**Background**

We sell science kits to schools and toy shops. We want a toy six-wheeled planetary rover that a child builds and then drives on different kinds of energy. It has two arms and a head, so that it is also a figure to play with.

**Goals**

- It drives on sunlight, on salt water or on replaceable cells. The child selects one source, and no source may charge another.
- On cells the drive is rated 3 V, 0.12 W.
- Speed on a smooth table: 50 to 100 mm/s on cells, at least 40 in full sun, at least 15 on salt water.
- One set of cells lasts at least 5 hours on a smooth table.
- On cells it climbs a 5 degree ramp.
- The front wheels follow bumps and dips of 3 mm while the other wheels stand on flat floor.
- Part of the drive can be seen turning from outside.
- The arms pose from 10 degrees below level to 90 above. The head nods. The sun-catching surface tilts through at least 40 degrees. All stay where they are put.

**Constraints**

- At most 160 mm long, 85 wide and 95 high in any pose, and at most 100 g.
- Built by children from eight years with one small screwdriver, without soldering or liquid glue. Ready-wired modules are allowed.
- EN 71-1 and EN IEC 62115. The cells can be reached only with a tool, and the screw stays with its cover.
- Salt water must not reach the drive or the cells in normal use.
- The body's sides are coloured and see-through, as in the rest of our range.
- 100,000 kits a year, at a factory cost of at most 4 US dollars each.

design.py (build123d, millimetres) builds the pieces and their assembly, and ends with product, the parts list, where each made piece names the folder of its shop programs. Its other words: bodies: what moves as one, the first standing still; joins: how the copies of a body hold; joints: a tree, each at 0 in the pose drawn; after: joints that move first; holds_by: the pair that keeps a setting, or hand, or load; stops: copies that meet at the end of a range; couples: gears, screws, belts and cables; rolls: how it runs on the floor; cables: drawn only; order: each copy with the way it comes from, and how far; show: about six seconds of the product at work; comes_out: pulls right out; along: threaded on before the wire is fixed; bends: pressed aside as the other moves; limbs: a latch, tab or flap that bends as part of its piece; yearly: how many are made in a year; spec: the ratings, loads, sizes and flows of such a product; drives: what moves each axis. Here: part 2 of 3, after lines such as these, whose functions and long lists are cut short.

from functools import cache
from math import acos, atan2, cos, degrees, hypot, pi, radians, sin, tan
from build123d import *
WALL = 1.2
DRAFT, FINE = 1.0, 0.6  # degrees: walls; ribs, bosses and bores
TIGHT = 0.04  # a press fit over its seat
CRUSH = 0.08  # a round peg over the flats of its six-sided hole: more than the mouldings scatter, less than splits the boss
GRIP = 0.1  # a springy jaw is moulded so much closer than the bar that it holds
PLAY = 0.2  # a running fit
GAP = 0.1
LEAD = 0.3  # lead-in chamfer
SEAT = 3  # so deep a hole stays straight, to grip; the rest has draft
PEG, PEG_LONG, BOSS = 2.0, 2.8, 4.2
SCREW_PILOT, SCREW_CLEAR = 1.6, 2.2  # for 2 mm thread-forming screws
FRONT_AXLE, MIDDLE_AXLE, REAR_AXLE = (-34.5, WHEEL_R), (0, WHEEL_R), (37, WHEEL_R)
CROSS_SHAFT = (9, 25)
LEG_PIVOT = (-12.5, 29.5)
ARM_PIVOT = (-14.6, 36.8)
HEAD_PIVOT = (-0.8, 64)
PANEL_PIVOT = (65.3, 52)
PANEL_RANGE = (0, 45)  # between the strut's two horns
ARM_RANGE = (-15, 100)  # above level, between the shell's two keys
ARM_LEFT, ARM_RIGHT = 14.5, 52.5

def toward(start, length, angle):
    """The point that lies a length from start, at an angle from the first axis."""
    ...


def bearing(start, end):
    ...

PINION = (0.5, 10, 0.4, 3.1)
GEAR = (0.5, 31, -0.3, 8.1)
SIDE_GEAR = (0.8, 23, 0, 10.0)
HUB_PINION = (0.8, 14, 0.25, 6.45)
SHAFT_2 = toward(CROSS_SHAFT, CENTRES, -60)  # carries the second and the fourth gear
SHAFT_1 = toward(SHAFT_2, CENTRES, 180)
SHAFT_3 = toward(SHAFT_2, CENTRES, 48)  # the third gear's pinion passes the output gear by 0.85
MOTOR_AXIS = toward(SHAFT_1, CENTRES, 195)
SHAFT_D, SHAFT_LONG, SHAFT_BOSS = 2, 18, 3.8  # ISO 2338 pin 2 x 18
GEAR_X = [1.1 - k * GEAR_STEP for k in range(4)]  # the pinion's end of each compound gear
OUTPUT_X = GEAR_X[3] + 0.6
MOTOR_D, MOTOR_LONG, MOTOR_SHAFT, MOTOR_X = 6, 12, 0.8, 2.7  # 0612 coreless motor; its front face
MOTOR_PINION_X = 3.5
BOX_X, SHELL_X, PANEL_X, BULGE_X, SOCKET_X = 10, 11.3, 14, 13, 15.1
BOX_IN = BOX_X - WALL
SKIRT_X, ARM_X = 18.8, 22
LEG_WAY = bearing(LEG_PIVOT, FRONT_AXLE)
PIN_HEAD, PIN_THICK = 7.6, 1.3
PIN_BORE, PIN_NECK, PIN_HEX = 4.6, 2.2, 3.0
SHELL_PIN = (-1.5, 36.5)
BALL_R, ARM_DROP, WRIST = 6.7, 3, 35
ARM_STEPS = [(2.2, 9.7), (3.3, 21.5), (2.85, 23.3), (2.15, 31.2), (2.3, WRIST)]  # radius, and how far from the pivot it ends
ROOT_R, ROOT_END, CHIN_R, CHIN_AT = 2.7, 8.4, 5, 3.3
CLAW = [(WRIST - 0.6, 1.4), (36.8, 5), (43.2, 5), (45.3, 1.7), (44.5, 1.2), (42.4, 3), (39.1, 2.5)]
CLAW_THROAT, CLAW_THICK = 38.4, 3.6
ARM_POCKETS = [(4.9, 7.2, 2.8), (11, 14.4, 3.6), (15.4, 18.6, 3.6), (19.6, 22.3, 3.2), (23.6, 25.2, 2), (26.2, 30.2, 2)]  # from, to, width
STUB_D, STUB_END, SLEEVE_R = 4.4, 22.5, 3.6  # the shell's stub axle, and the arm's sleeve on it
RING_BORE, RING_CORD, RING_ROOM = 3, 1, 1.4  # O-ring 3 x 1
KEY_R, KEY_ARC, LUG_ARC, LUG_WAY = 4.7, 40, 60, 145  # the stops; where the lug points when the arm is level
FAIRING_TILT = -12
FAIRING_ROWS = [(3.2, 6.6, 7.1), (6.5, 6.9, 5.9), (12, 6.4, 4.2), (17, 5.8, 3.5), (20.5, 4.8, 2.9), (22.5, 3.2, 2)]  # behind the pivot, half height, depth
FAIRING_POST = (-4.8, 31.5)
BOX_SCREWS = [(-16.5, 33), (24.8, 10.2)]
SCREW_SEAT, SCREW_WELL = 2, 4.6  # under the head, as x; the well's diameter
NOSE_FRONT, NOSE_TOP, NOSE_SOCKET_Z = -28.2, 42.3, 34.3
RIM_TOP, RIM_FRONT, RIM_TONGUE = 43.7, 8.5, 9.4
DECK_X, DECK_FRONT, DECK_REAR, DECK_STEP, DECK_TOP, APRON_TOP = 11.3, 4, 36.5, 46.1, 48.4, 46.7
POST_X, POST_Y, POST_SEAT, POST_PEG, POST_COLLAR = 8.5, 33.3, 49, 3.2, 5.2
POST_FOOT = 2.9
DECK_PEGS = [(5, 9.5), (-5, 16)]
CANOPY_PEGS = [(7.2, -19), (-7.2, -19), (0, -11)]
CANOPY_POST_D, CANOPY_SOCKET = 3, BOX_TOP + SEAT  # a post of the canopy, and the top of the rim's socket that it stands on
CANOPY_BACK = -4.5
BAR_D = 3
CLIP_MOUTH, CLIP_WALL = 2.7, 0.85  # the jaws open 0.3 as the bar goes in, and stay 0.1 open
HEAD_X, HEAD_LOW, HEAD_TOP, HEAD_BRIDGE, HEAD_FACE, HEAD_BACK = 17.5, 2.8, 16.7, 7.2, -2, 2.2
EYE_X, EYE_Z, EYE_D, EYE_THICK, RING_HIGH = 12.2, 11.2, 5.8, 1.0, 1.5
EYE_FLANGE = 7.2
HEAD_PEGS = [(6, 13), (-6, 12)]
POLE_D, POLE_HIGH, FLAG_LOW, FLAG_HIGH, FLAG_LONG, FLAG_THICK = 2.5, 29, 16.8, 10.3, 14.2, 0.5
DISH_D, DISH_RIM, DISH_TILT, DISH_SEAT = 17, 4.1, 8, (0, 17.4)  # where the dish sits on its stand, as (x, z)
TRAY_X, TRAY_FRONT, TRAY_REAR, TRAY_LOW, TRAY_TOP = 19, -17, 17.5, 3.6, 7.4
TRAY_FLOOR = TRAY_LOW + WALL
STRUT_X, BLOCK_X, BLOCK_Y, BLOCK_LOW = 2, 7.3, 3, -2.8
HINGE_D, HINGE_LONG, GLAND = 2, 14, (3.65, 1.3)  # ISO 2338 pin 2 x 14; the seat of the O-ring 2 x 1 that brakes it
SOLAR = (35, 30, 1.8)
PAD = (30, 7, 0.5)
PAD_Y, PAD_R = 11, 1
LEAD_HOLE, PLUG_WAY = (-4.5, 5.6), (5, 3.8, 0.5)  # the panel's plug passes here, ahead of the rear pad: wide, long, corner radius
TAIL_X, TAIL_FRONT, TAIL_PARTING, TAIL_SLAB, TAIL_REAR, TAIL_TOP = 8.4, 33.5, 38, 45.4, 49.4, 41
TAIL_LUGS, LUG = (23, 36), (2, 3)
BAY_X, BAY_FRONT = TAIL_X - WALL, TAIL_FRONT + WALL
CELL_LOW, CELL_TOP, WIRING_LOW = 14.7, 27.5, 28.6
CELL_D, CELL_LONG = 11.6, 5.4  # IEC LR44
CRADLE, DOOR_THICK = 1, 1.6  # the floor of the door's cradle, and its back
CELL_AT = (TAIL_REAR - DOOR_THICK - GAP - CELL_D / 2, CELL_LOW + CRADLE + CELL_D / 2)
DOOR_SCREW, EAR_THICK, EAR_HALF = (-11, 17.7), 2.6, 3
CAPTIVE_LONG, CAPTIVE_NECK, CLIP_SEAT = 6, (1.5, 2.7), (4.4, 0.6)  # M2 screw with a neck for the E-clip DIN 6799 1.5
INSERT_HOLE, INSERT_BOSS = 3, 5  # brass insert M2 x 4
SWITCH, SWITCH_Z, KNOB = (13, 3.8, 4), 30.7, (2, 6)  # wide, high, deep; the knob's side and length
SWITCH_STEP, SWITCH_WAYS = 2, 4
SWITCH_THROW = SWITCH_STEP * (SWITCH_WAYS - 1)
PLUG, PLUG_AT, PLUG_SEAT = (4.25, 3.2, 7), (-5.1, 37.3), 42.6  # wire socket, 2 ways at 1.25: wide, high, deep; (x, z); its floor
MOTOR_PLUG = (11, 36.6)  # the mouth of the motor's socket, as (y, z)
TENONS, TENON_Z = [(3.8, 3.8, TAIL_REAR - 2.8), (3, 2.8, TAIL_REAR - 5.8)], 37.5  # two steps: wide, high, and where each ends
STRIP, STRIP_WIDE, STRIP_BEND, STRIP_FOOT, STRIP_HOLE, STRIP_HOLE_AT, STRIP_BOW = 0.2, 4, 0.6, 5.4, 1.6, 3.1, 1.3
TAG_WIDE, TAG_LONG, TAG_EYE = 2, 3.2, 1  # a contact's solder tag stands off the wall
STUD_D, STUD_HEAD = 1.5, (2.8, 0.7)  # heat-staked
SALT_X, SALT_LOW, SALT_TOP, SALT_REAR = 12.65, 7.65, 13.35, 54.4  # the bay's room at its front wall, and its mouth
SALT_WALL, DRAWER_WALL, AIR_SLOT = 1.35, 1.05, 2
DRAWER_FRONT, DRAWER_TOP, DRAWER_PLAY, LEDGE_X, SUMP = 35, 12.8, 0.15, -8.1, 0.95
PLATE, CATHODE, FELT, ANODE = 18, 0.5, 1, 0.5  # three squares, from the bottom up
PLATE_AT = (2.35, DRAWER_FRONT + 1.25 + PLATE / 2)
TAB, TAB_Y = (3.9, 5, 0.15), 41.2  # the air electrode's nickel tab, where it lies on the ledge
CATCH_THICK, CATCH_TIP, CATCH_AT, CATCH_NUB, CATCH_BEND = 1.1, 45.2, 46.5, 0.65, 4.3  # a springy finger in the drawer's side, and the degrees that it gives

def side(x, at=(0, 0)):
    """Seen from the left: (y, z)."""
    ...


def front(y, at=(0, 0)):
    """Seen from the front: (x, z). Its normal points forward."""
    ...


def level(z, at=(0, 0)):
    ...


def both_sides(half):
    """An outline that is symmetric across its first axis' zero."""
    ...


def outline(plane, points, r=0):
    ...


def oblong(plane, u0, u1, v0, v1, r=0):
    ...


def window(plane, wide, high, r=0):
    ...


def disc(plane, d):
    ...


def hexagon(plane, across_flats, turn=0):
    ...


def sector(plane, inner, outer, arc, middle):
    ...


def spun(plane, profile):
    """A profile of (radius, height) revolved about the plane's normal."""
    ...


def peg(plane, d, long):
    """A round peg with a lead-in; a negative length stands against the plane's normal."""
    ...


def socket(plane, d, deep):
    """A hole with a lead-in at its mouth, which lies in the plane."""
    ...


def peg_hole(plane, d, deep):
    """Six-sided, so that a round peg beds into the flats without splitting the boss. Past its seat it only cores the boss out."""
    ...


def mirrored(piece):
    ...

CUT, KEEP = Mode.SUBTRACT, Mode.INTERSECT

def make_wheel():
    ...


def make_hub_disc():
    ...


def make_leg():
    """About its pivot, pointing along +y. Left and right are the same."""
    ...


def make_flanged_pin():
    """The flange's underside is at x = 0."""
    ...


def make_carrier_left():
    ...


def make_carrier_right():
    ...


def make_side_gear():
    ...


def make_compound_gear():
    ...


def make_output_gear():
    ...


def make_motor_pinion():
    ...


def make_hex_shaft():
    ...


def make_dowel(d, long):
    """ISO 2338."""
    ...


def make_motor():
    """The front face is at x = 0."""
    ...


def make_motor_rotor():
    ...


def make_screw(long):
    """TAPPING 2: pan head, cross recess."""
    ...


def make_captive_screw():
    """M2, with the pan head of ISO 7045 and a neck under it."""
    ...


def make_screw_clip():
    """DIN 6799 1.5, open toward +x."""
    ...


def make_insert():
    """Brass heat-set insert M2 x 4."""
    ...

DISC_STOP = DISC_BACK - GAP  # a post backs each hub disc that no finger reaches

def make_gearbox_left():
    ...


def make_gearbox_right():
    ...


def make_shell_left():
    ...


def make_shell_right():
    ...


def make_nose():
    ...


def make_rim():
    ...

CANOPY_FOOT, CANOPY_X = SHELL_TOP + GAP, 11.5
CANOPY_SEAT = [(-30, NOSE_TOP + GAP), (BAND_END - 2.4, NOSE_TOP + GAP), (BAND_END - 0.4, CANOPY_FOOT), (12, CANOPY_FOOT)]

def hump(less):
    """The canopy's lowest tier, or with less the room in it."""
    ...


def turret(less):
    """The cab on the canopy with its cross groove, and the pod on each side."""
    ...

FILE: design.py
@cache
def make_canopy():
    with BuildPart() as canopy:
        add(hump(0))
        for tier in turret(0):
            add(tier)
        # Raised plates on the front: the upper one, and a band with two dimples
        loft([oblong(level(z), -x, x, y, -24, 0.3) for z, x, y in ((47, 3.2, -27.4), (52.5, 2.4, -25.7))])
        loft([oblong(level(z), -x, x, y, -27.3) for z, x, y in ((NOSE_TOP, 4.6, -28.65), (47.2, 4.4, -28.2))])
        for way in (-1, 1):
            extrude(disc(level(45.9, (way * 2.5, -28.6)), 1.4), 2, taper=-DRAFT, mode=CUT)
        # A niche in the cab's front
        loft([oblong(level(z), -x, x, -20, y) for z, x, y in ((52.3, 1.6, -19.05), (53.5, 2.7, -19), (58, 2.9, -18.75))], ruled=True, mode=CUT)
        # Two plates on each flank, one with a slot and one with a U. They run down to the foot
        flanks = extrude(outline(front(0), both_sides([(CANOPY_X, CANOPY_FOOT - 1), (CANOPY_X - 0.15, 50)])), 30, mode=Mode.PRIVATE)
        notch = extrude(outline(side(0), [(-11.2, 50), (-10.1, 43.8), (-7.7, 43.8), (-7.5, 50)]), CANOPY_X, both=True, mode=Mode.PRIVATE)
        for way in (-1, 1):
            for plate in ([(-23.1, 40), (-20.1, 40), (-21, 46.7), (-22.7, 46.7)], [(-13, 40), (-4.2, 40), (-4.4, 43.4), (-6.8, 47.9), (-10, 48.6), (-12.7, 47.4)]):
                add((extrude(outline(side(way * 10), plate), way * 1.6, taper=12, mode=Mode.PRIVATE) & flanks) - notch)
            extrude(window(side(way * CANOPY_X, (-21.75, 44.6)), 1, 2.6), -way * 0.23, taper=30, mode=CUT)
        add(hump(WALL), mode=CUT)
        for room in turret(WALL):
            add(room, mode=CUT)
        # The fin ahead of the groove is cored too
        loft([oblong(level(z), -x, x, y, back) for z, x, y, back in ((45, 4.6, -25.8, -23.5), (50, 4.3, -24.8, -23.7))], mode=CUT)
        # Open at the rear for the deck; its foot follows nose, shells and rim
        extrude(oblong(level(52), -RIM_TONGUE - 0.7, RIM_TONGUE + 0.7, CANOPY_BACK, 12), -12, taper=FINE, mode=CUT)
        extrude(oblong(level(RIM_TOP), -RIM_TONGUE - 0.58, RIM_TONGUE + 0.58, CANOPY_BACK - 2, CANOPY_BACK + 1), -3, mode=CUT)
        extrude(outline(side(0), [*CANOPY_SEAT, (12, 30), (-30, 30)]), 20, both=True, mode=CUT)
        # Posts with pegs for the rim's sockets: the clear PC is squeezed, not stretched
        r = CANOPY_POST_D / 2
        for at, top in zip(CANOPY_PEGS, (48, 48, 56.4)):
            add(spun(level(0, at), [(0, CANOPY_SOCKET), (r, CANOPY_SOCKET), (r + (top - CANOPY_SOCKET) * tan(radians(FINE)), top), (0, top)]))
            add(peg(level(CANOPY_SOCKET, at), PEG + CRUSH, -PEG_LONG))
    return canopy.part


DECK_POSTS = [(0, HEAD_PIVOT[0]), (POST_X, POST_Y), (-POST_X, POST_Y)]


@cache
def make_deck():
    hatch = 21.5
    with BuildPart() as deck:
        # Plinth, low in front and high behind; hatch; apron under the mast
        extrude(oblong(level(RIM_TOP), -DECK_X, DECK_X, DECK_FRONT, DECK_REAR, 0.6), DECK_STEP - RIM_TOP)
        extrude(outline(side(0), [(DECK_FRONT + 1.2, 44.7), (16.2, 44.7), (17.2, DECK_STEP), (DECK_FRONT + 1.2, DECK_STEP)]), 20, both=True, mode=CUT)
        extrude(oblong(level(RIM_TOP), 0.3 - DECK_X, DECK_X - 0.3, DECK_FRONT + 0.2, hatch, 0.6), DECK_TOP - RIM_TOP, taper=2)
        extrude(oblong(level(RIM_TOP), -9.7, 9.7, CANOPY_BACK + 0.4, DECK_FRONT + 1, 0.6), APRON_TOP - RIM_TOP, taper=2)
        for way in (-1, 1):
            extrude(disc(level(RIM_TOP, (way * (DECK_X - 0.8), DECK_FRONT + 0.7)), 1.7), DECK_TOP - RIM_TOP + 0.1, taper=DRAFT)
            extrude(window(level(DECK_TOP, (way * (DECK_X - 1.4), hatch - 2.4)), 1.8, 4.4), 0.7, taper=10)
        # Handle on the hatch
        extrude(outline(level(DECK_TOP), both_sides([(6.2, 18), (6.2, 15), (7.6, 15), (7.6, 18.6), (6.8, 19.4)])), 0.7, taper=8)
        # Hollow underneath
        for y0, y1, x, top in ((CANOPY_BACK + 1.7, DECK_FRONT + 2, 8.4, APRON_TOP), (DECK_FRONT + 1.5, hatch - 1.3, 9.7, DECK_TOP), (hatch - 2, DECK_REAR - WALL, 9.7, DECK_STEP)):
            extrude(oblong(level(RIM_TOP), -x, x, y0, y1), top - WALL - RIM_TOP, taper=2, mode=CUT)
        for at in DECK_POSTS:
            extrude(disc(level(RIM_TOP, at), POST_COLLAR + 0.3), POST_SEAT - RIM_TOP, taper=DRAFT)
            extrude(hexagon(level(POST_SEAT, at), POST_PEG + TIGHT), RIM_TOP - POST_SEAT, taper=FINE, mode=CUT)
            extrude(disc(level(POST_SEAT, at), POST_PEG + 2 * LEAD), -LEAD - GAP, taper=45, mode=CUT)
        for at in DECK_PEGS:
            extrude(disc(level(DECK_TOP - 0.5, at), BOSS + 0.1), RIM_TOP - DECK_TOP + 0.5, taper=FINE)
            add(peg_hole(level(RIM_TOP, at), PEG, DECK_TOP - WALL - RIM_TOP), mode=CUT)
    return deck.part


# ---- Mast, head, flag and dish. Posts stand on z = 0.
def post_foot():
    r = (POST_PEG + CRUSH) / 2
    return [(0, -POST_FOOT), (r - LEAD, -POST_FOOT), (r, LEAD - POST_FOOT), (r, 0), (POST_COLLAR / 2 - 0.1, 0.02), (POST_COLLAR / 2 - 0.1, 1.3)]


MAST_HIGH = HEAD_PIVOT[1] - POST_SEAT
CLIP_X, CLIP_R, CLIP_REAR = 4.4, 2.55, 2.3


def clip_room(plane):
    """The bar lies on the flat lower jaw and against the front wall. Wall and upper jaw are one thin spring, whose lip bears on the bar.."""
    r, crest = BAR_D / 2, CLIP_MOUTH - BAR_D / 2
    lip = ((r - GRIP) ** 2 - crest ** 2) ** 0.5
    with BuildSketch(plane) as room:
        with BuildLine():
            RadiusArc((-r, GAP), (0, r + GAP), r)
            Polyline((0, r + GAP), (lip, crest), (lip + 0.3, crest), (CLIP_REAR, r + 0.2), (CLIP_REAR, -r - LEAD), (CLIP_REAR - 0.6, -r), (0.8 - r, -r))
            RadiusArc((0.8 - r, -r), (-r, 0.8 - r), 0.8)
            Line((-r, 0.8 - r), (-r, GAP))
        make_face()
    return room.sketch


@cache
def make_mast():
    under, face = MAST_HIGH - CLIP_R, BAR_D / 2 + CLIP_WALL
    with BuildPart() as mast:
        add(spun(Plane.XY, [*post_foot(), (1.6, 1.4), (1.6, under - 2.2), (2.15, under - 2.1), (2.25, under + 0.3), (0, under + 0.3)]))
        # Three knuckles, open to the rear
        for x0, x1, less in ((-CLIP_X, -1.75, 0), (-1.75, -1.3, 0.3), (-1.3, 1.3, 0), (1.3, 1.75, 0.3), (1.75, CLIP_X, 0)):
            with BuildSketch(side(x0, (0, MAST_HIGH))) as knuckle:
                Polygon((less - face, less - CLIP_R), (CLIP_REAR, less - CLIP_R), (CLIP_REAR, face + GAP - less), (less - face, face + GAP - less), align=None)
                fillet(knuckle.vertices().group_by(Axis.X)[0].sort_by(Axis.Y)[-1], 2.2 - less)
            extrude(amount=x1 - x0)
        extrude(clip_room(side(0, (0, MAST_HIGH))), CLIP_X, both=True, mode=CUT)
    return mast.part


def head_outline(plane, less):
    with BuildSketch(plane) as sketch:
        Polygon(*both_sides([(5.3 + less, HEAD_BRIDGE + less), (7 + less, HEAD_LOW + less), (HEAD_X - less, HEAD_LOW + less), (HEAD_X - less, HEAD_TOP - less)]), align=None)
        fillet([v for v in sketch.vertices() if abs(v.X) > HEAD_X - 2], 3 - less)
    return sketch.sketch


HEAD_ROOM = HEAD_FACE + 1.9


@cache
def make_head():
    bar = BAR_D
    with BuildPart() as head:
        extrude(head_outline(front(HEAD_BACK), 0), HEAD_BACK - HEAD_FACE)
        chamfer(head.faces().sort_by(Axis.Y)[0].edges(), 0.3)
        extrude(outline(front(HEAD_BACK), [(1.8, HEAD_TOP - 0.5), (13.6, HEAD_TOP - 0.5), (12.6, HEAD_TOP + 1.3), (2.6, HEAD_TOP + 1.3)]), HEAD_BACK - HEAD_FACE)
        # The right cheek is set back, the brow bevelled; an oblong window and three lens rings
        extrude(oblong(front(HEAD_FACE), -HEAD_X - 1, -4, HEAD_LOW - 1, HEAD_BRIDGE + 0.1), -0.7, mode=CUT)
        loft([outline(side(x), [(HEAD_FACE, HEAD_TOP - low), (HEAD_FACE + deep, HEAD_TOP + 0.1), (HEAD_FACE - 0.1, HEAD_TOP + 0.1)]) for x, low, deep in ((-9.2, 2.2, 1.3), (-2.7, 2.2, 1.3))], mode=CUT)
        extrude(oblong(front(HEAD_FACE), -8, -3.5, 10.3, 13.5), -0.9, taper=5, mode=CUT)
        for at, d in (((EYE_X, EYE_Z), EYE_D), ((-EYE_X, EYE_Z), EYE_D), ((3.7, 12.5), 4.6)):
            extrude(disc(front(HEAD_FACE, at), d + 2), RING_HIGH, taper=4)
            extrude(disc(front(HEAD_FACE, at), d), RING_HIGH, taper=-DRAFT, mode=CUT)
        # U-shaped bar, with a collar each side of the knuckles
        add(spun(side(0), [(0, -10.8), (bar / 2 - 0.5, -10.8), (bar / 2, -10.3), (bar / 2, 8.6), (0, 8.6)]))
        with Locations((8.6, 0, 0)):
            Sphere(bar / 2 - 0.01, rotation=(0, 90, 0))
        for start, way, long in ((8.6, 42, 5.6), (-8.3, 105, 3.8)):
            extrude(disc(Plane((start, 0, 0), z_dir=(cos(radians(way)), 0, sin(radians(way)))), bar - 0.1), long)
        for way in (-1, 1):
            extrude(disc(side(way * (CLIP_X + PLAY)), bar + 0.7), way * 0.9)
        # Hollow behind, and open to the two eyes
        extrude(head_outline(front(HEAD_BACK), WALL), HEAD_BACK - HEAD_ROOM, mode=CUT)
        for way in (-1, 1):
            extrude(disc(front(HEAD_FACE, (way * EYE_X, EYE_Z)), EYE_D), HEAD_FACE - HEAD_ROOM, taper=FINE, mode=CUT)
    return head.part


@cache
def make_head_back():
    with BuildPart() as back:
        extrude(head_outline(front(HEAD_BACK), WALL - TIGHT), WALL)
        for at in HEAD_PEGS:
            extrude(disc(front(HEAD_BACK - WALL, at), PEG), HEAD_BACK - WALL - HEAD_ROOM)
    return back.part


@cache
def make_eye():
    """The head's face is at y = 0. The flange lies between the head and its back."""
    r, seat, back = (EYE_D - 0.15) / 2, HEAD_FACE - HEAD_ROOM, HEAD_FACE - HEAD_BACK + WALL + GAP
    return spun(front(0), [(1.8, back), (EYE_FLANGE / 2, back), (EYE_FLANGE / 2, seat), (r, seat), (r - 0.03, EYE_THICK), (0, EYE_THICK + 0.15), (0, -0.2), (1.7, -0.2)])


@cache
def make_flag_pole():
    r = POLE_D / 2
    with BuildPart() as pole:
        add(spun(Plane.XY, [*post_foot(), (r + 0.1, 1.4), (r, POLE_HIGH - LEAD), (r - LEAD, POLE_HIGH), (0, POLE_HIGH)]))
        extrude(oblong(side(0), 0, 5, FLAG_LOW + 0.5, FLAG_LOW + FLAG_HIGH - 0.5), -1)  # the flag is stuck to this fin
    return pole.part


@cache
def make_flag():
    with BuildPart() as flag:
        Box(FLAG_LONG, FLAG_HIGH, FLAG_THICK, align=Align.MIN)
    return flag.part


DISH_PLANE = Plane((DISH_SEAT[0], 0, DISH_SEAT[1]), x_dir=(0, 1, 0), z_dir=(cos(radians(DISH_TILT)), 0, sin(radians(DISH_TILT))))


@cache
def make_dish_stand():
    table, lean = 7.9, tan(radians(DISH_TILT))
    with BuildPart() as stand:
        add(spun(Plane.XY, [*post_foot(), (1.5, 1.4), (1.5, table - 1.5), (5.7, table - 1.35), (5.7, table - 0.15), (0, table)]))
        # Bracket behind the dish, and its peg
        x, z = DISH_SEAT
        extrude(outline(front(0), [(-4.6, table - 0.5), (3.6, table - 0.5), (3.4, table + 0.9), (x + 5 * lean, z - 5), (x - 2 * lean, z + 2), (x - 2.2, z + 1.8), (-2.4, z - 4.6), (-4.4, z - 5.8)]), 1.8, both=True)
        add(peg(DISH_PLANE, PEG + CRUSH, 1.8))
    return stand.part


@cache
def make_dish():
    """Its back is at z = 0."""
    r, rim, middle = DISH_D / 2, DISH_RIM, 3
    with BuildPart() as dish:
        with BuildSketch(Plane.XZ):
            with BuildLine():
                Polyline((r, rim), (r, rim - 0.9))
                RadiusArc((r, rim - 0.9), (2.1, 1.5), 30)
                Polyline((2.1, 1.5), (2.05, 0), (0, 0), (0, middle + 3), (0.4, middle + 3), (0.65, middle))
                RadiusArc((0.65, middle), (r, rim), -36)
            make_face()
        revolve(axis=Axis.Z)
        add(peg_hole(Plane.XY, PEG + 0.02, 1.9), mode=CUT)  # a lighter fit for its thin boss
    return dish.part


# ---- Arms and fairings
BALL_X = SKIRT_X + 0.2


def dome(r, skirt):
    with BuildPart() as ball:
        with BuildSketch(Plane.XY):
            with BuildLine():
                CenterArc((BALL_X, 0), r, 0, 90)
                Polyline((BALL_X, r), (skirt, r), (skirt, 0), (BALL_X + r, 0))
            make_face()
        revolve(axis=Axis.X)
    return ball.part


def shoulder(less, skirt):
    """The ball about the pivot, and the chin below and ahead of it."""
    with BuildPart() as ball:
        add(dome(BALL_R - less, skirt))
        add(Pos(0, -CHIN_AT, -ARM_DROP) * dome(CHIN_R - less, skirt))
    return ball.part


@cache
def make_arm_left():
    """About its pivot, pointing level along -y."""
    along = front(0, (ARM_X, -ARM_DROP))
    flat = lambda x: Plane((x, 0, -ARM_DROP), x_dir=(0, -1, 0), z_dir=(1, 0, 0))
    claw_in, claw_out = ARM_X - CLAW_THICK / 2, ARM_X + CLAW_THICK / 2
    with BuildPart() as arm:
        add(shoulder(0, SKIRT_X))
        # A sunken tongue on the ball
        add(extrude(outline(flat(ARM_X), [(8, 2.9), (2, 1.8), (0.8, 1), (0.8, -1.5), (4, -2.6), (8, -2.6)]), 5, mode=Mode.PRIVATE) - shoulder(0.45, SKIRT_X), mode=CUT)
        # Root, which runs out of the ball
        with BuildSketch(front(-2.5, (ARM_X, -ARM_DROP))):
            with BuildLine():
                CenterArc((0, 0), ROOT_R, -90, 180)
                Polyline((0, ROOT_R), (SKIRT_X - ARM_X, ROOT_R + 0.1), (SKIRT_X - ARM_X, -ROOT_R - 0.1), (0, -ROOT_R))
            make_face()
        extrude(amount=ROOT_END - 2.5)
        # Stepped rod
        profile, start = [(0, ROOT_END - 1)], ROOT_END - 1
        for r, end in ARM_STEPS:
            profile += [(r - 0.2, start), (r, start + 0.25), (r, end - 0.25), (r - 0.2, end - 0.05)]
            start = end
        add(spun(along, [*profile, (0, WRIST - 0.05)]))
        # Claw and wrist
        jaws = [*CLAW, (CLAW_THROAT, 0), *[(s, -n) for s, n in reversed(CLAW)]]
        extrude(outline(flat(ARM_X), jaws), CLAW_THICK / 2, both=True, taper=2)
        extrude(disc(flat(ARM_X), 4.2).moved(Pos(0, -WRIST, 0)), 2.4, both=True)
        extrude(oblong(flat(claw_out), WRIST + 2.2, CLAW_THROAT + 0.5, -0.2, 0.2), -0.3, mode=CUT)  # the seam between the jaws
        for x, way in ((claw_out, -1), (claw_in, 1)):
            extrude(disc(flat(x - way * 0.6), 2.3).moved(Pos(0, -WRIST, 0)), way * (0.5 if way < 0 else 2), mode=CUT)
            for n in (-1, 1):
                extrude(outline(flat(x), [(36.6, n * 1.7), (37.4, n * 4.1), (41.5, n * 4.1), (38.3, n * 3.1), (37.7, n * 1)]), way * 0.4, mode=CUT)
        add(spun(side(claw_out + 0.1, (-WRIST, -ARM_DROP)), [(0, 0), (0.75, 0), (0.5, 0.3), (0, 0.45)]))  # a rivet's head in the wrist
        # Cored from the inner side
        for s0, s1, wide in ARM_POCKETS:
            extrude(oblong(flat(SKIRT_X - 0.3), s0, s1, -wide / 2, wide / 2), ARM_X - SKIRT_X + 0.3 + wide / 2 - 0.3, taper=DRAFT, mode=CUT)
        add(shoulder(1.4, SKIRT_X - 1), mode=CUT)
        # Sleeve, whose bore squeezes the friction ring by a quarter; and the lug that meets the keys
        r, floor = (STUB_D + PLAY) / 2, STUB_END + RING_ROOM
        add(spun(side(0), [(0, SKIRT_X), (SLEEVE_R - 0.1, SKIRT_X), (SLEEVE_R, floor), (0, floor + 0.6)]))
        rows = ((PANEL_X + PLAY, 0.04), (SKIRT_X, -0.04), (ARM_X + 1, -0.1))
        loft([sector(side(x), r + 0.45 + less, KEY_R + 0.1 - less, LUG_ARC - 30 * less, LUG_WAY) for x, less in rows], ruled=True)
        add(spun(side(0), [(0, SKIRT_X), (r + LEAD, SKIRT_X), (r + 0.03, SKIRT_X + LEAD), (r - 0.02, floor), (0, floor)]), mode=CUT)
    return arm.part


@cache
def make_arm_right():
    return mirrored(make_arm_left())


def make_ring(bore):
    """O-ring, NBR."""
    with BuildPart() as ring:
        Torus((bore + RING_CORD) / 2, RING_CORD / 2)
    return ring.part


def half_oval(behind, half, deep, base):
    plane = Pos(base, *ARM_PIVOT) * Rot(FAIRING_TILT, 0, 0) * front(behind).location
    with BuildSketch(Plane(plane)) as sketch:
        Ellipse(deep, half)
        split(bisect_by=Plane.YZ)
    return sketch.sketch


FAIRING_WALL = 1.0
PIN_FACE = SOCKET_X + PIN_THICK


def fairing_skin():
    with BuildPart() as skin:
        loft([half_oval(*row, SKIRT_X) for row in FAIRING_ROWS])
    return skin.part


@cache
def make_fairing_left():
    room = [(2.6, 5.4, 6.3), *[(s, half - FAIRING_WALL, deep - FAIRING_WALL + 0.2) for s, half, deep in FAIRING_ROWS[1:4]], (20.8, 3.7, 2)]
    with BuildPart() as fairing:
        add(fairing_skin())
        # A seam runs over it in a chevron
        seam = [(-11.4, 39.9), (-8, 35.7), (-9.6, 33.8), (-9.25, 33.5), (-7.4, 35.7), (-11.05, 40.2)]
        add(extrude(outline(side(SKIRT_X), seam), 2 * BALL_R, mode=Mode.PRIVATE) - Pos(-0.2, 0, 0) * fairing_skin(), mode=CUT)
        loft([half_oval(*row, SKIRT_X - 0.2) for row in room], mode=CUT)
        # It laps over the shoulder and keeps the arm on, and stays clear of the side gear's teeth
        add(Pos(0, *ARM_PIVOT) * Rot(5 - ARM_RANGE[0], 0, 0) * shoulder(-LEAD, SKIRT_X - 1), mode=CUT)
        extrude(disc(side(SKIRT_X - 1, CROSS_SHAFT), 2 * (SIDE_GEAR[3] + 0.4)), 8, taper=DRAFT, mode=CUT)
        # Two posts: one is pressed into the shell's pin, the other keeps it from turning
        top = SKIRT_X + BALL_R
        for at, seat in ((SHELL_PIN, PIN_FACE), (FAIRING_POST, PANEL_X)):
            add(spun(side(0, at), [(0, seat), (1.5, seat), (1.5 + (top - seat) * tan(radians(FINE)), top), (0, top)]))
            add(extrude(disc(side(SKIRT_X + 1, at), 4), BALL_R, mode=Mode.PRIVATE) - fairing_skin(), mode=CUT)
            add(peg(side(seat, at), PEG + CRUSH, -PEG_LONG))
    return fairing.part


@cache
def make_fairing_right():
    return mirrored(make_fairing_left())


# ---- Solar panel
STRUT_HEAD = 2.8  # between the tray's blocks
LEAD_CLIP = 56.5
HORN = [(0, -0.9), (6.5, 1.4), (6.5, TRAY_LOW), (3.6, TRAY_LOW), (0, 1.6)]


@cache
def make_strut():
    y, z = PANEL_PIVOT
    low, top = TENON_Z - TENONS[0][1] / 2, TENON_Z + TENONS[0][1] / 2
    with BuildPart() as strut:
        with BuildSketch(side(0)):
            Polygon((TAIL_REAR, low), (58.2, low), (61, 39), (60.8, 40.3), (59.2, 41.2), (y + 1.3, z - 1.6), (y - 1.6, z + 0.2), (54, top), (TAIL_REAR, top), align=None)
            with Locations(PANEL_PIVOT):
                Circle(STRUT_HEAD)
        extrude(amount=STRUT_X, both=True)
        # Pad on the front face, and sunken flanks
        extrude(outline(side(0), [(54.6, 39.9), (54.5, 40.8), (57.6, 44.8), (58.7, 45.2)]), 1.2, both=True)
        for way in (-1, 1):
            extrude(outline(side(way * STRUT_X), [(TAIL_REAR + WALL, low + 1), (56.6, low + 1), (58, 41.3), (63.7, 48.6), (62.9, 49.2), (54.5, top - 1), (TAIL_REAR + WALL, top - 1)]), -way * 0.6, mode=CUT)
        # Stepped tenon; and two lugs on the far flank that pinch the panel's leads
        for wide, high, end in TENONS:
            extrude(window(front(TAIL_REAR, (0, TENON_Z)), wide + 2 * TIGHT, high + 2 * TIGHT), TAIL_REAR - end)
        chamfer(strut.edges().group_by(Axis.Y)[0], LEAD)
        for way in (-1, 1):
            extrude(window(side(0, (LEAD_CLIP, TENON_Z + way * 1.15)), 2, WALL), -STRUT_X - 1)
        # Two horns that meet the tray at the ends of its tilt
        for turn, way in zip(PANEL_RANGE, (-1, 1)):
            extrude(Pos(0, y, z) * Rot(-turn, 0, 0) * outline(side(0), [(way * u, v) for u, v in HORN]), STRUT_X - 0.4, both=True)
        # Bore of the hinge pin, and the seat that squeezes its O-ring by a sixth
        extrude(disc(side(0, PANEL_PIVOT), HINGE_D + PLAY), STRUT_X, both=True, mode=CUT)
        add(socket(side(-STRUT_X, PANEL_PIVOT), *GLAND), mode=CUT)
    return strut.part


HINGE_END = BLOCK_X - WALL  # the pin stops against the left block's outer wall


def hinge_hole():
    mouth = side(-BLOCK_X)
    with BuildPart() as hole:
        add(peg_hole(mouth, HINGE_D - CRUSH, SEAT))
        extrude(hexagon(mouth, HINGE_D - CRUSH), BLOCK_X + HINGE_END - 1)
    return hole.part


def hinge_block(way):
    """It has a bevelled foot, and is cored from below."""
    x0 = way * (STRUT_X + PLAY)
    with BuildPart() as block:
        extrude(oblong(level(TRAY_LOW), x0, way * BLOCK_X, -BLOCK_Y, BLOCK_Y, 0.5), BLOCK_LOW - TRAY_LOW, taper=FINE)
        chamfer(block.edges().group_by(Axis.Z)[0], 0.35)
        extrude(oblong(level(BLOCK_LOW), x0 + way * WALL, way * HINGE_END, WALL - BLOCK_Y, BLOCK_Y - WALL), TRAY_LOW - BLOCK_LOW, taper=FINE, mode=CUT)
    return block.part


@cache
def make_panel_tray():
    """About its pivot."""
    high = TRAY_TOP - TRAY_LOW
    with BuildPart() as tray:
        # Frame: the side rails stand out at both ends
        frame = [(TRAY_X - 1.6, TRAY_FRONT + 0.9), (TRAY_X - 1.6, TRAY_FRONT), (TRAY_X, TRAY_FRONT), (TRAY_X, TRAY_REAR), (TRAY_X - 1.6, TRAY_REAR), (TRAY_X - 1.6, TRAY_REAR - 0.9)]
        extrude(outline(level(TRAY_LOW), both_sides(frame)), high, taper=DRAFT)
        for y in (TRAY_FRONT + 1, TRAY_REAR - 2.2):
            extrude(outline(front(y), both_sides([(6.2, TRAY_TOP), (5.4, TRAY_TOP + 0.9)])), -1.2)
        extrude(oblong(level(TRAY_FLOOR), WALL + 0.1 - TRAY_X, TRAY_X - WALL - 0.1, TRAY_FRONT + 2.1, TRAY_REAR - 2.1), high, taper=-DRAFT, mode=CUT)
        extrude(outline(front(TRAY_FRONT + 0.9), both_sides([(9, TRAY_LOW - 0.9), (10, TRAY_LOW)])), -WALL)
        for way in (-1, 1):
            extrude(outline(side(way * TRAY_X), [(-11.6, TRAY_LOW), (-8.7, TRAY_LOW - 1.7), (8, TRAY_LOW - 1.7), (11.2, TRAY_LOW)]), -way * WALL)
            add(hinge_block(way))
            extrude(window(level(TRAY_LOW, (way * 13, 0)), 7, 13, 1), WALL, mode=CUT)  # the floor is open between the pads
        add(hinge_hole(), mode=CUT)
        extrude(window(level(TRAY_LOW, LEAD_HOLE), *PLUG_WAY), WALL, mode=CUT)
    return tray.part


SOLAR_TAG = 1.2


def make_solar_panel():
    middle = (TRAY_FRONT + TRAY_REAR) / 2
    with BuildPart() as panel:
        extrude(window(level(0, (0, middle)), *SOLAR[:2], 0.5), SOLAR[2])
        # Joints between the cells
        with BuildSketch(level(SOLAR[2], (0, middle))):
            with GridLocations(SOLAR[0] / 6, 1, 5, 1):
                Rectangle(0.3, SOLAR[1] - 2)
            with GridLocations(1, SOLAR[1] / 4, 1, 3):
                Rectangle(SOLAR[0] - 2, 0.3)
        extrude(amount=-0.1, mode=CUT)
        for way in (-1, 1):
            extrude(window(level(0, (LEAD_HOLE[0] + way * SOLAR_TAG, LEAD_HOLE[1])), 1.4, 1.4), -0.4)
    return panel.part

@cache
def make_adhesive_pad():
    with BuildPart() as pad:
        extrude(window(Plane.XY, *PAD[:2], PAD_R), PAD[2])
    return pad.part


# ---- Supplies
# A contact's origin is on the holder's front face, at the hole in its foot; +x runs from there to its bend.
CONTACT_REACH = STRIP_HOLE_AT - STRIP - STRIP_BOW  # from the hole to where it touches
DRAWER_FLOOR = SALT_LOW + DRAWER_WALL
CATHODE_LOW = DRAWER_FLOOR + SUMP
ANODE_TOP = CATHODE_LOW + CATHODE + FELT + ANODE
CONTACTS = [((CELL_LONG - CONTACT_REACH, CELL_AT[1]), 0), ((CONTACT_REACH - CELL_LONG, CELL_AT[1]), 180),
            ((PLATE_AT[0], ANODE_TOP - CONTACT_REACH), 90), ((LEDGE_X - PLAY - STRIP_WIDE / 2, ANODE_TOP - CONTACT_REACH), 90)]  # (x, z) of the hole, and the way to the bend
DOOR_SEAT = TAIL_REAR - EAR_THICK
SWITCH_FACE = TAIL_REAR - WALL


def contact_place(at, way):
    return Pos(at[0], TAIL_FRONT, at[1]) * Rot(0, -way, 0)


def drawer_side(y):
    """The drawer's half width: it follows the draft of its bay."""
    return SALT_X - DRAWER_PLAY + (y - BAY_FRONT) * tan(radians(FINE))


def catch_window():
    """Its rear edge touches the nub's ramp when the drawer is home."""
    return oblong(side(0.5 - SALT_X), CATCH_TIP - PLAY, CATCH_AT + CATCH_NUB + 0.1, NUB_LOW - PLAY, ANODE_TOP + PLAY)


@cache
def make_supply_holder(staked=True):
    x, z = DOOR_SCREW
    wide = SALT_X + SALT_WALL
    with BuildPart() as holder:
        # A tower that stands in the gearbox, on the wide bay of the salt cell
        tower = oblong(front(TAIL_PARTING), -TAIL_X, TAIL_X, SALT_TOP - 1, TAIL_TOP, 1)
        bay = oblong(front(TAIL_PARTING), -wide, wide, SALT_LOW - SALT_WALL, SALT_TOP + SALT_WALL, 1)
        for body, rear in ((tower, TAIL_REAR), (bay, SALT_REAR)):
            extrude(body, TAIL_PARTING - TAIL_FRONT, taper=FINE)
            extrude(body, TAIL_PARTING - rear, taper=FINE)
        # Lugs for the gearbox's windows, and the posts behind the rear hub discs
        for at, half in (*[(at, BOX_X - PLAY) for at in TAIL_LUGS], (REAR_AXLE[1] - 1, DISC_STOP)):
            extrude(window(front(TAIL_PARTING, (0, at)), 2 * half, LUG[1]), LUG[0])
        # Boss for the insert of the door's screw
        extrude(oblong(front(DOOR_SEAT - INSERT_BOSS), x - EAR_HALF + GAP, -BAY_X - 0.5, SALT_TOP + 0.5, z + EAR_HALF, 0.5), -INSERT_BOSS, taper=FINE)
        add(socket(front(DOOR_SEAT, DOOR_SCREW), INSERT_HOLE, INSERT_BOSS), mode=CUT)
        # The salt cell's bay falls toward its mouth, and so drains to the rear; the wiring bay opens forward
        extrude(oblong(front(BAY_FRONT), -SALT_X, SALT_X, SALT_LOW, SALT_TOP), BAY_FRONT - SALT_REAR, taper=-FINE, mode=CUT)
        extrude(oblong(front(BAY_FRONT), -BAY_X, BAY_X, CELL_LOW, CELL_TOP), BAY_FRONT - SALT_REAR, taper=-FINE, mode=CUT)
        extrude(oblong(front(TAIL_FRONT), -BAY_X, BAY_X, WIRING_LOW, TAIL_TOP - WALL), TAIL_FRONT - TAIL_SLAB, taper=FINE, mode=CUT)
        # The roof of the salt cell's bay stops short, and lets air in
        extrude(oblong(front(SALT_REAR), -wide - 1, wide + 1, DRAWER_TOP, CELL_LOW + 1), AIR_SLOT, mode=CUT)
        # Notch for the door's ear, and the window for the drawer's catch
        extrude(oblong(front(DOOR_SEAT), -TAIL_X - 0.5, 1 - BAY_X, CELL_LOW - GAP, z + EAR_HALF + GAP), -EAR_THICK, mode=CUT)
        extrude(catch_window(), -2 * SALT_WALL, mode=CUT)
        # Pocket and slot of the switch, with a tick for each position
        extrude(window(front(TAIL_SLAB, (0, SWITCH_Z)), SWITCH[0] + GAP, SWITCH[1] + GAP), TAIL_SLAB - SWITCH_FACE, mode=CUT)
        extrude(window(front(TAIL_REAR, (0, SWITCH_Z)), SWITCH_THROW + KNOB[0] + 0.5, KNOB[0] + 0.4), WALL, mode=CUT)
        with BuildSketch(front(TAIL_REAR, (0, SWITCH_Z + 2.6))):
            with GridLocations(SWITCH_STEP, 1, SWITCH_WAYS, 1):
                Rectangle(0.5, 1.4)
        extrude(amount=0.25, mode=CUT)
        # The mortise of the strut and the pocket of the panel's socket share a boss in the wiring bay; the slab beside it is cored
        end = PLUG_SEAT - 1
        extrude(oblong(front(TAIL_SLAB), -BAY_X - 0.4, 2.7, TENON_Z - 2.9, TAIL_TOP - 0.6), TAIL_SLAB - end, taper=FINE)
        extrude(oblong(front(TAIL_SLAB), 3.2, BAY_X - 0.2, 33.7, TAIL_TOP - WALL - 0.2), TAIL_SLAB - SWITCH_FACE, taper=DRAFT, mode=CUT)
        for (tenon, high, _), mouth, floor in zip(TENONS, (TAIL_REAR, TENONS[0][2]), (TENONS[0][2], end)):
            extrude(window(front(mouth, (0, TENON_Z)), tenon + TIGHT, high + TIGHT), mouth - floor, taper=FINE, mode=CUT)
        extrude(window(front(TAIL_REAR, (0, TENON_Z)), TENONS[0][0] + GAP, TENONS[0][1] + 2 * LEAD), 0.6, taper=25, mode=CUT)
        extrude(window(front(PLUG_SEAT, PLUG_AT), PLUG[0] + 0.05, PLUG[1] + 0.05), PLUG_SEAT - TAIL_REAR, taper=-FINE, mode=CUT)
        extrude(window(front(PLUG_SEAT, PLUG_AT), 2.6, 1.4), PLUG_SEAT - end, mode=CUT)
        # A stud and a window for each contact; the stud is heat-staked to a head of the same volume
        for at, way in CONTACTS:
            place = contact_place(at, way)
            extrude(place * disc(front(0), STUD_D), STRIP + (0 if staked else STUD_HEAD[1] * (STUD_HEAD[0] / STUD_D) ** 2), taper=FINE)
            if staked:
                extrude(place * disc(front(-STRIP), STUD_HEAD[0]), STUD_HEAD[1])
            extrude(place * oblong(front(0), CONTACT_REACH - 0.15, STRIP_HOLE_AT + 0.15, -STRIP_WIDE / 2 - 0.2, STRIP_WIDE / 2 + 0.2), -WALL, taper=FINE, mode=CUT)
    return holder.part


STRIP_RUN, STRIP_LEAN, STRIP_FLARE, STRIP_TIP = 3.6, 18, 32, 2.8  # straight behind the foot; degrees in, and out again; the lead-in
STRIP_PRELOAD = 6  # degrees that it is bent further than it sits: 0.8 at the crest, of which the thinnest LR44s (5.0) leave half
STRIP_CREST = (STRIP_BEND + STRIP / 2) * (cos(radians(STRIP_FLARE - STRIP_LEAN) / 2) / cos(radians(STRIP_FLARE + STRIP_LEAN) / 2) - 1)
STRIP_SLANT = (STRIP_BOW + STRIP_CREST) / sin(radians(STRIP_LEAN))
TAG_X, TAG_EYE_Y = STRIP_HOLE_AT - STRIP_FOOT + STRIP / 2, TAG_WIDE / 2 - TAG_LONG  # the tag's middle plane, and its eye


@cache
def make_contact():
    middle, r = STRIP_HOLE_AT - STRIP / 2, STRIP_BEND + STRIP / 2
    knee = (middle, STRIP_RUN)
    nose = toward(knee, STRIP_SLANT, 90 + STRIP_LEAN)
    with BuildPart() as contact:
        with BuildSketch(level(-STRIP_WIDE / 2)):
            with BuildLine():
                FilletPolyline((TAG_X, -TAG_LONG), (TAG_X, -STRIP / 2), (middle, -STRIP / 2), knee, nose, toward(nose, STRIP_TIP, 90 - STRIP_FLARE), radius=r)
            trace(line_width=STRIP)
        extrude(amount=STRIP_WIDE)
        extrude(disc(front(0), STRIP_HOLE), STRIP, mode=CUT)
        # The solder tag is narrow, and has an eye for its leads
        for way in (-1, 1):
            extrude(oblong(level(way * TAG_WIDE / 2), TAG_X - 1, TAG_X + r, -TAG_LONG, 1), way * STRIP_WIDE, mode=CUT)
        extrude(disc(side(TAG_X, (TAG_EYE_Y, 0)), TAG_EYE), STRIP, both=True, mode=CUT)
    return contact.part


def screw_room():
    """The hole in the door's ear, and behind it the seat of the E-clip, which is open to the side."""
    wide, deep = CLIP_SEAT
    with BuildPart() as room:
        extrude(disc(front(DOOR_SEAT, DOOR_SCREW), SCREW_CLEAR), -EAR_THICK)
        with BuildSketch(front(DOOR_SEAT, DOOR_SCREW)):
            Circle(wide / 2)
            with Locations((-EAR_HALF / 2, 0)):
                Rectangle(EAR_HALF, wide)
        extrude(amount=-deep)
    return room.part


@cache
def make_cell_door():
    """It lies flush in its bay, which guides it on all sides, and its cradle brings the cells out with it. Undoing the screw pushes it out."""
    (x, z), (y, axis) = DOOR_SCREW, CELL_AT
    edge, cheek, floor = BAY_X - GAP, CELL_LONG + PLAY, CELL_LOW + CRADLE
    nose, back = BAY_FRONT + GAP, TAIL_REAR - DOOR_THICK
    with BuildPart() as door:
        extrude(oblong(level(CELL_LOW), -edge, edge, nose, TAIL_REAR), CELL_TOP - GAP - CELL_LOW, taper=FINE)
        extrude(oblong(level(floor), -cheek, cheek, y - CELL_D / 2 - GAP, back), CELL_D + 1, taper=-FINE, mode=CUT)
        # Its sides are low where the contacts reach in, and the front wall passes between their crests
        low = axis - STRIP_WIDE / 2 - 0.5
        for way in (-1, 1):
            extrude(oblong(level(low), way * (CELL_LONG - 1.6), way * (edge + 1), nose - 1, back - 2), CELL_D, taper=-FINE, mode=CUT)
        extrude(oblong(level(axis + 1), -edge, edge, nose - 1, y), CELL_D, mode=CUT)
        # Ear of the captive screw
        extrude(oblong(level(CELL_LOW), x - EAR_HALF, -cheek - 0.3, DOOR_SEAT, TAIL_REAR), z + EAR_HALF - CELL_LOW)
        add(screw_room(), mode=CUT)
    return door.part


LEDGE_TOP, NUB_LOW = ANODE_TOP - TAB[2], SALT_LOW + 1.2
WELL_FRONT, WELL_REAR, WELL_X = PLATE_AT[1] - PLATE / 2 - GAP, PLATE_AT[1] + PLATE / 2 + GAP, PLATE_AT[0] + PLATE / 2 + GAP


def ledge_pocket():
    return oblong(level(SALT_LOW), DRAWER_WALL + DRAWER_PLAY - SALT_X, LEDGE_X - DRAWER_WALL, WELL_FRONT, CATCH_TIP - 1 - WALL)


@cache
def make_salt_drawer():
    """A closed well: the felt takes six drops of brine, and the sump under the air electrode five more. Both contacts touch above it, on dry faces."""
    rear, high = SALT_REAR + WALL, DRAWER_TOP - SALT_LOW
    with BuildPart() as drawer:
        extrude(outline(level(SALT_LOW), both_sides([(drawer_side(y), y) for y in (DRAWER_FRONT, rear)])), high, taper=FINE)
        # Two ears stop it at the bay's mouth, and give the fingers a hold
        extrude(oblong(level(SALT_LOW), -SALT_X - 3, SALT_X + 3, SALT_REAR, rear), high, taper=FINE)
        extrude(oblong(level(DRAWER_FLOOR), LEDGE_X, WELL_X, WELL_FRONT, WELL_REAR), high, taper=-FINE, mode=CUT)
        # Three ribs carry the plates; two lugs keep them off the ledge, so that air reaches the sump through the gap
        edge = PLATE_AT[0] - PLATE / 2 - GAP
        for y in (WELL_FRONT + 2.6, PLATE_AT[1] - 2.5, WELL_REAR - 2.6):
            extrude(oblong(level(DRAWER_FLOOR), edge + 1.5, WELL_X - 1.5, y - 0.5, y + 0.5), SUMP)
        for y, way in ((WELL_FRONT, 1), (WELL_REAR, -1)):
            extrude(oblong(level(DRAWER_FLOOR), LEDGE_X - 0.5, edge, y - way * PLAY, y + way * WALL), LEDGE_TOP - DRAWER_FLOOR, taper=FINE)
        # The contacts ride up a bevel: one over the front wall to the magnesium, the other along the ledge to the air electrode's tab
        extrude(oblong(level(LEDGE_TOP), -SALT_X - 1, LEDGE_X + 0.5, DRAWER_FRONT - 1, WELL_REAR), high, mode=CUT)
        extrude(window(level(ANODE_TOP, (PLATE_AT[0], DRAWER_FRONT)), STRIP_WIDE + 1, 3), high, mode=CUT)
        for at, _ in CONTACTS[2:]:
            extrude(outline(side(at[0]), [(DRAWER_FRONT - GAP, ANODE_TOP - 0.6), (WELL_FRONT - LEAD, ANODE_TOP), (DRAWER_FRONT - GAP, ANODE_TOP)]), STRIP_WIDE / 2 + 0.5, both=True, mode=CUT)
        extrude(ledge_pocket(), LEDGE_TOP - DRAWER_WALL - SALT_LOW, taper=FINE, mode=CUT)
        # Behind the tab a slot frees the side wall as a finger, whose nub clicks into the bay's window
        x = -drawer_side(CATCH_AT)
        slot = [(x - 1, CATCH_TIP - 1), (LEDGE_X - DRAWER_WALL, CATCH_TIP - 1), (LEDGE_X - DRAWER_WALL, WELL_REAR), (CATCH_THICK - drawer_side(WELL_REAR), WELL_REAR), (CATCH_THICK - drawer_side(CATCH_TIP), CATCH_TIP), (x - 1, CATCH_TIP)]
        extrude(outline(level(SALT_LOW), slot), high, taper=-FINE, mode=CUT)
        nub = [(x + GAP, CATCH_TIP + GAP), (x - CATCH_NUB, CATCH_AT - 0.2), (x - CATCH_NUB, CATCH_AT + 0.2), (x + GAP, CATCH_AT + 0.3 + CATCH_NUB)]
        extrude(outline(level(NUB_LOW), nub), LEDGE_TOP - NUB_LOW)
    return drawer.part


def make_plate(thick):
    with BuildPart() as plate:
        extrude(window(Plane.XY, PLATE, PLATE), thick)
    return plate.part


@cache
def make_separator():
    return make_plate(FELT)


def make_air_electrode():
    """Its water-repellent side is down. The tab crosses the gap and climbs to the ledge."""
    (long, wide, thick), wall, top = TAB, LEDGE_X - PLATE_AT[0] + 0.05, ANODE_TOP - CATHODE_LOW
    tab = [(0.5 - PLATE / 2, 0), (wall, 0), (wall, top - thick), (wall - long, top - thick), (wall - long, top), (wall + thick, top), (wall + thick, thick), (0.5 - PLATE / 2, thick)]
    with BuildPart() as electrode:
        add(make_plate(CATHODE))
        extrude(outline(front(TAB_Y - PLATE_AT[1]), tab), wide / 2, both=True)
    return electrode.part


def make_cell():
    """IEC LR44; the plus cap is at z = 0."""
    r = CELL_D / 2
    return spun(Plane.XY, [(0, 0), (r - 0.2, 0), (r, 0.2), (r, CELL_LONG - 0.8), (r - 1, CELL_LONG - 0.4), (r - 1.3, CELL_LONG), (0, CELL_LONG)])


SWITCH_LUGS, LUG_LONG = ("sun", "salt", "common", "cells", "off"), 2.5  # in line, a step apart


def make_switch():
    """Its front face, against the holder's wall, is at y = 0."""
    with BuildPart() as switch:
        extrude(window(front(0), *SWITCH[:2]), SWITCH[2])
        extrude(window(front(0), SWITCH_THROW + KNOB[0], KNOB[0] + GAP), 1.5, mode=CUT)
        with BuildSketch(front(-SWITCH[2])):
            with GridLocations(SWITCH_STEP, 1, len(SWITCH_LUGS), 1):
                Rectangle(0.3, 1.2)
        extrude(amount=LUG_LONG)
    return switch.part


def make_switch_slider():
    with BuildPart() as slider:
        extrude(window(front(-1.45), KNOB[0], KNOB[0]), -1.45 - KNOB[1])
    return slider.part


PLUG_PIN, PLUG_HEAD = 1.25 / 2, 1.5


def make_socket():
    """Its mouth is at y = 0; the leads are crimped, and leave at the back."""
    with BuildPart() as shell:
        extrude(window(front(0), *PLUG[:2]), PLUG[2])
        extrude(window(front(0), 3.2, 2.2), 3, mode=CUT)
        extrude(window(front(0, (0, 1.1)), 1, 0.6), 3, mode=CUT)
    return shell.part


def make_plug():
    """Its rib keys it."""
    with BuildPart() as plug:
        extrude(window(front(0), *PLUG[:2]), -PLUG_HEAD)
        extrude(window(front(0), 3.2 + TIGHT, 2.2 + TIGHT), 2.9)
        extrude(window(front(0, (0, 1.1)), 1, 0.6), 2.9)
    return plug.part


# ---- Places
def on_axis(at, turn=0, x=0):
    return Pos(x, *at) * Rot(turn, 0, 0)


def on_flank(way, at, turn=0, x=0):
    """For a piece that both flanks share: on the right (way -1) it is turned end for end. turn: where its +y points."""
    return on_axis(at, turn, x) if way > 0 else on_axis(at, turn - 180, -x) * Rot(0, 0, 180)


def in_mesh(at, count, mate_at, mate_count, mate_turn):
    """The turn that lays a gear's teeth between its mate's."""
    line = bearing(mate_at, at)
    return line + 180 + 180 / count - (mate_turn - line) * mate_count / count


SHAFT_TURN = 8
TRAIN = [SHAFT_1, SHAFT_2, SHAFT_3, SHAFT_2]
TURNS = [SHAFT_TURN]
for gear_at, mate_at in zip([*TRAIN[::-1], MOTOR_AXIS], [CROSS_SHAFT, *TRAIN[::-1]]):
    TURNS.insert(0, in_mesh(gear_at, PINION[1], mate_at, GEAR[1], TURNS[0]))
MIDDLE_TURN = in_mesh(MIDDLE_AXLE, HUB_PINION[1], CROSS_SHAFT, SIDE_GEAR[1], SHAFT_TURN)
WHEELS = [(way, axle, turn) for way in (1, -1) for axle, turn in ((FRONT_AXLE, -18), (MIDDLE_AXLE, MIDDLE_TURN), (REAR_AXLE, -18))]
HEAD_PLACE, TRAY_PLACE = Pos(0, *HEAD_PIVOT), Pos(0, *PANEL_PIVOT)
POLE_PLACE, STAND_PLACE = Pos(-POST_X, POST_Y, POST_SEAT), Pos(POST_X, POST_Y, POST_SEAT)
SWITCH_PLACE = Pos(0, SWITCH_FACE, SWITCH_Z)
MOTOR_PLUG_PLACE = Pos(PLUG[0] / 2 - BOX_IN, *MOTOR_PLUG) * Rot(0, 0, 180)
PLUG_PLACE = Pos(PLUG_AT[0], PLUG_SEAT + PLUG[2], PLUG_AT[1])
Z_TO_X, Z_TO_Y = Rot(0, 90, 0), Rot(-90, 0, 0)


def on_door_screw(y):
    return Pos(DOOR_SCREW[0], y, DOOR_SCREW[1]) * Z_TO_Y


if __name__ == "__main__":
    assembly = Compound(children=[
        Pos() * make_gearbox_right(),  # Gearbox right-1
        Pos() * make_gearbox_left(),  # Gearbox left-1
        *[Pos(SCREW_SEAT, *at) * Z_TO_X * make_screw(8) for at in BOX_SCREWS],  # Gearbox screw
        on_axis(MOTOR_AXIS, 0, MOTOR_X) * make_motor(),  # Motor-1
        on_axis(MOTOR_AXIS, 0, MOTOR_X) * make_motor_rotor(),  # Motor rotor-1
        on_axis(MOTOR_AXIS, TURNS[0], MOTOR_PINION_X) * make_motor_pinion(),  # Motor pinion-1
        *[Pos(-SHAFT_LONG / 2, *at) * Z_TO_X * make_dowel(SHAFT_D, SHAFT_LONG) for at in TRAIN[:3]],  # Gear shaft
        *[on_axis(at, turn, x) * make_compound_gear() for at, turn, x in zip(TRAIN, TURNS[1:], GEAR_X)],  # Compound gear
        on_axis(CROSS_SHAFT, SHAFT_TURN, OUTPUT_X) * make_output_gear(),  # Output gear-1
        on_axis(CROSS_SHAFT, SHAFT_TURN) * make_hex_shaft(),  # Hex shaft-1
        *[on_flank(way, CROSS_SHAFT, SHAFT_TURN) * make_side_gear() for way in (1, -1)],  # Side gear
        Pos() * make_shell_left(),  # Shell left-1
        Pos() * make_shell_right(),  # Shell right-1
        *[on_flank(way, at, 0, x) * make_flanged_pin() for at, x in ((SHELL_PIN, SOCKET_X), (LEG_PIVOT, SOCKET_X + PIN_NECK)) for way in (1, -1)],  # Flanged pin
        Pos() * make_nose(),  # Nose-1
        Pos() * make_rim(),  # Rim-1
        Pos() * make_canopy(),  # Canopy-1
        Pos() * make_deck(),  # Deck-1
        Pos() * make_carrier_left(),  # Carrier left-1
        Pos() * make_carrier_right(),  # Carrier right-1
        *[on_flank(way, LEG_PIVOT, LEG_WAY) * make_leg() for way in (1, -1)],  # Leg
        *[on_flank(way, axle, turn) * make_wheel() for way, axle, turn in WHEELS],  # Wheel
        *[on_flank(way, axle, LEG_WAY if axle == FRONT_AXLE else 90) * make_hub_disc() for way, axle, _ in WHEELS],  # Hub disc
        *[Pos(way * (STUB_END + RING_ROOM / 2 - GAP), *ARM_PIVOT) * Z_TO_X * make_ring(RING_BORE) for way in (1, -1)],  # Friction ring
        on_axis(ARM_PIVOT, -ARM_LEFT) * make_arm_left(),  # Arm left-1
        on_axis(ARM_PIVOT, -ARM_RIGHT) * make_arm_right(),  # Arm right-1
        Pos() * make_fairing_left(),  # Fairing left-1
        Pos() * make_fairing_right(),  # Fairing right-1
        Pos(0, HEAD_PIVOT[0], POST_SEAT) * make_mast(),  # Mast-1
        HEAD_PLACE * make_head(),  # Head-1
        HEAD_PLACE * make_head_back(),  # Head back-1
        *[HEAD_PLACE * Pos(way * EYE_X, HEAD_FACE, EYE_Z) * make_eye() for way in (1, -1)],  # Eye
        POLE_PLACE * make_flag_pole(),  # Flag pole-1
        POLE_PLACE * side(0, (POLE_D / 2 + 0.1, FLAG_LOW)).location * make_flag(),  # Flag-1
        STAND_PLACE * make_dish_stand(),  # Dish stand-1
        STAND_PLACE * DISH_PLANE.location * make_dish(),  # Dish-1
        Pos() * make_strut(),  # Strut-1
        TRAY_PLACE * make_panel_tray(),  # Panel tray-1
        Pos(HINGE_END - HINGE_LONG, *PANEL_PIVOT) * Z_TO_X * make_dowel(HINGE_D, HINGE_LONG),  # Hinge pin-1
        Pos(GLAND[1] / 2 - STRUT_X, *PANEL_PIVOT) * Z_TO_X * make_ring(HINGE_D),  # Hinge ring-1
        *[TRAY_PLACE * Pos(0, y, TRAY_FLOOR) * make_adhesive_pad() for y in (-PAD_Y, PAD_Y)],  # Adhesive pad
        TRAY_PLACE * Pos(0, 0, TRAY_FLOOR + PAD[2]) * make_solar_panel(),  # Solar panel-1
        Pos() * make_supply_holder(),  # Supply holder-1
        *[contact_place(at, way) * make_contact() for at, way in CONTACTS],  # Contact
        *[Pos(x, *CELL_AT) * Rot(0, -90, 0) * make_cell() for x in (CELL_LONG, 0)],  # Cell
        Pos() * make_cell_door(),  # Cell door-1
        on_door_screw(TAIL_REAR) * make_captive_screw(),  # Door screw-1
        on_door_screw(DOOR_SEAT + GAP) * make_screw_clip(),  # Screw clip-1
        on_door_screw(DOOR_SEAT) * make_insert(),  # Door insert-1
        Pos() * make_salt_drawer(),  # Salt drawer-1
        Pos(*PLATE_AT, CATHODE_LOW) * make_air_electrode(),  # Air electrode-1
        Pos(*PLATE_AT, CATHODE_LOW + CATHODE) * make_separator(),  # Separator-1
        Pos(*PLATE_AT, ANODE_TOP - ANODE) * make_plate(ANODE),  # Magnesium plate-1
        SWITCH_PLACE * make_switch(),  # Switch-1
        SWITCH_PLACE * Pos(SWITCH_THROW / 2, 0, 0) * make_switch_slider(),  # Switch slider-1
        PLUG_PLACE * make_socket(),  # Panel socket-1
        PLUG_PLACE * make_plug(),  # Panel plug-1
        MOTOR_PLUG_PLACE * make_socket(),  # Motor socket-1
        MOTOR_PLUG_PLACE * make_plug(),  # Motor plug-1
    ])

WHITE, DARK, GREY, ORANGE = "#f2f0ee plastic", "#45474e plastic", "#b4b3b0 plastic", "#f56a00 clear plastic"


def made(material, finish, *names, **more):
    return {name: {"folder": name.lower().replace(" ", "_"), "material": material, "finish": finish, **more} for name in names}


MOTOR = "coreless DC motor 0612, 1 to 3 V, 0.2 W, 9000 rpm"
SELECTOR = "slide switch SP4T, non-shorting, five lugs in line with the common in the middle, 30 V 0.3 A"
FLANKS = [(1, "left", 1), (2, "right", -1)]
LIFTS = (ARM_LEFT, ARM_RIGHT)
WHEEL_NAMES = [f"{flank} {axle} wheel" for _, flank, _ in FLANKS for axle in ("front", "middle", "rear")]
STAGE = GEAR[1] / PINION[1]
LEFT, RIGHT, FRONT, REAR, UP, DOWN = (1, 0, 0), (-1, 0, 0), (0, -1, 0), (0, 1, 0), (0, 0, 1), (0, 0, -1)


def pressed(host, *guests):
    return [[guest, host, "press"] for guest in guests]


def hinge(name, on, at, x, way=1, **more):
    return {"name": name, "type": "hinge", "on": on, "moves": name, "at": [x, *at], "axis": [way, 0, 0], **more}


def put(*copies, way=None, travel=0):
    return {"put": list(copies), **({"from": way, "travel": travel} if way else {})}


def flank_steps(k, flank, out):
    inward, first = (-out[0], 0, 0), 3 * k - 2
    return [
        put(f"Shell {flank}-1", way=out, travel=12),
        put(f"Flanged pin-{k}", way=out, travel=10),
        {"group": f"{flank} carrier", "steps": [put(f"Carrier {flank}-1"), put(f"Hub disc-{first + 1}", f"Hub disc-{first + 2}", way=inward, travel=16)]},
        put(f"@{flank} carrier", way=out, travel=12),
        put(f"Side gear-{k}", way=out, travel=20),  # the shaft's far end is backed meanwhile
        {"group": f"{flank} leg", "steps": [put(f"Leg-{k}"), put(f"Hub disc-{first}", way=inward, travel=14)]},
        put(f"@{flank} leg", way=out, travel=24),
        put(f"Flanged pin-{k + 2}", way=out, travel=30),
        put(f"Friction ring-{k}", way=out, travel=6),
        put(f"Arm {flank}-1", way=out, travel=28),
        put(f"Fairing {flank}-1", way=out, travel=28),
        put(*[f"Wheel-{first + n}" for n in range(3)], way=out, travel=12),
    ]
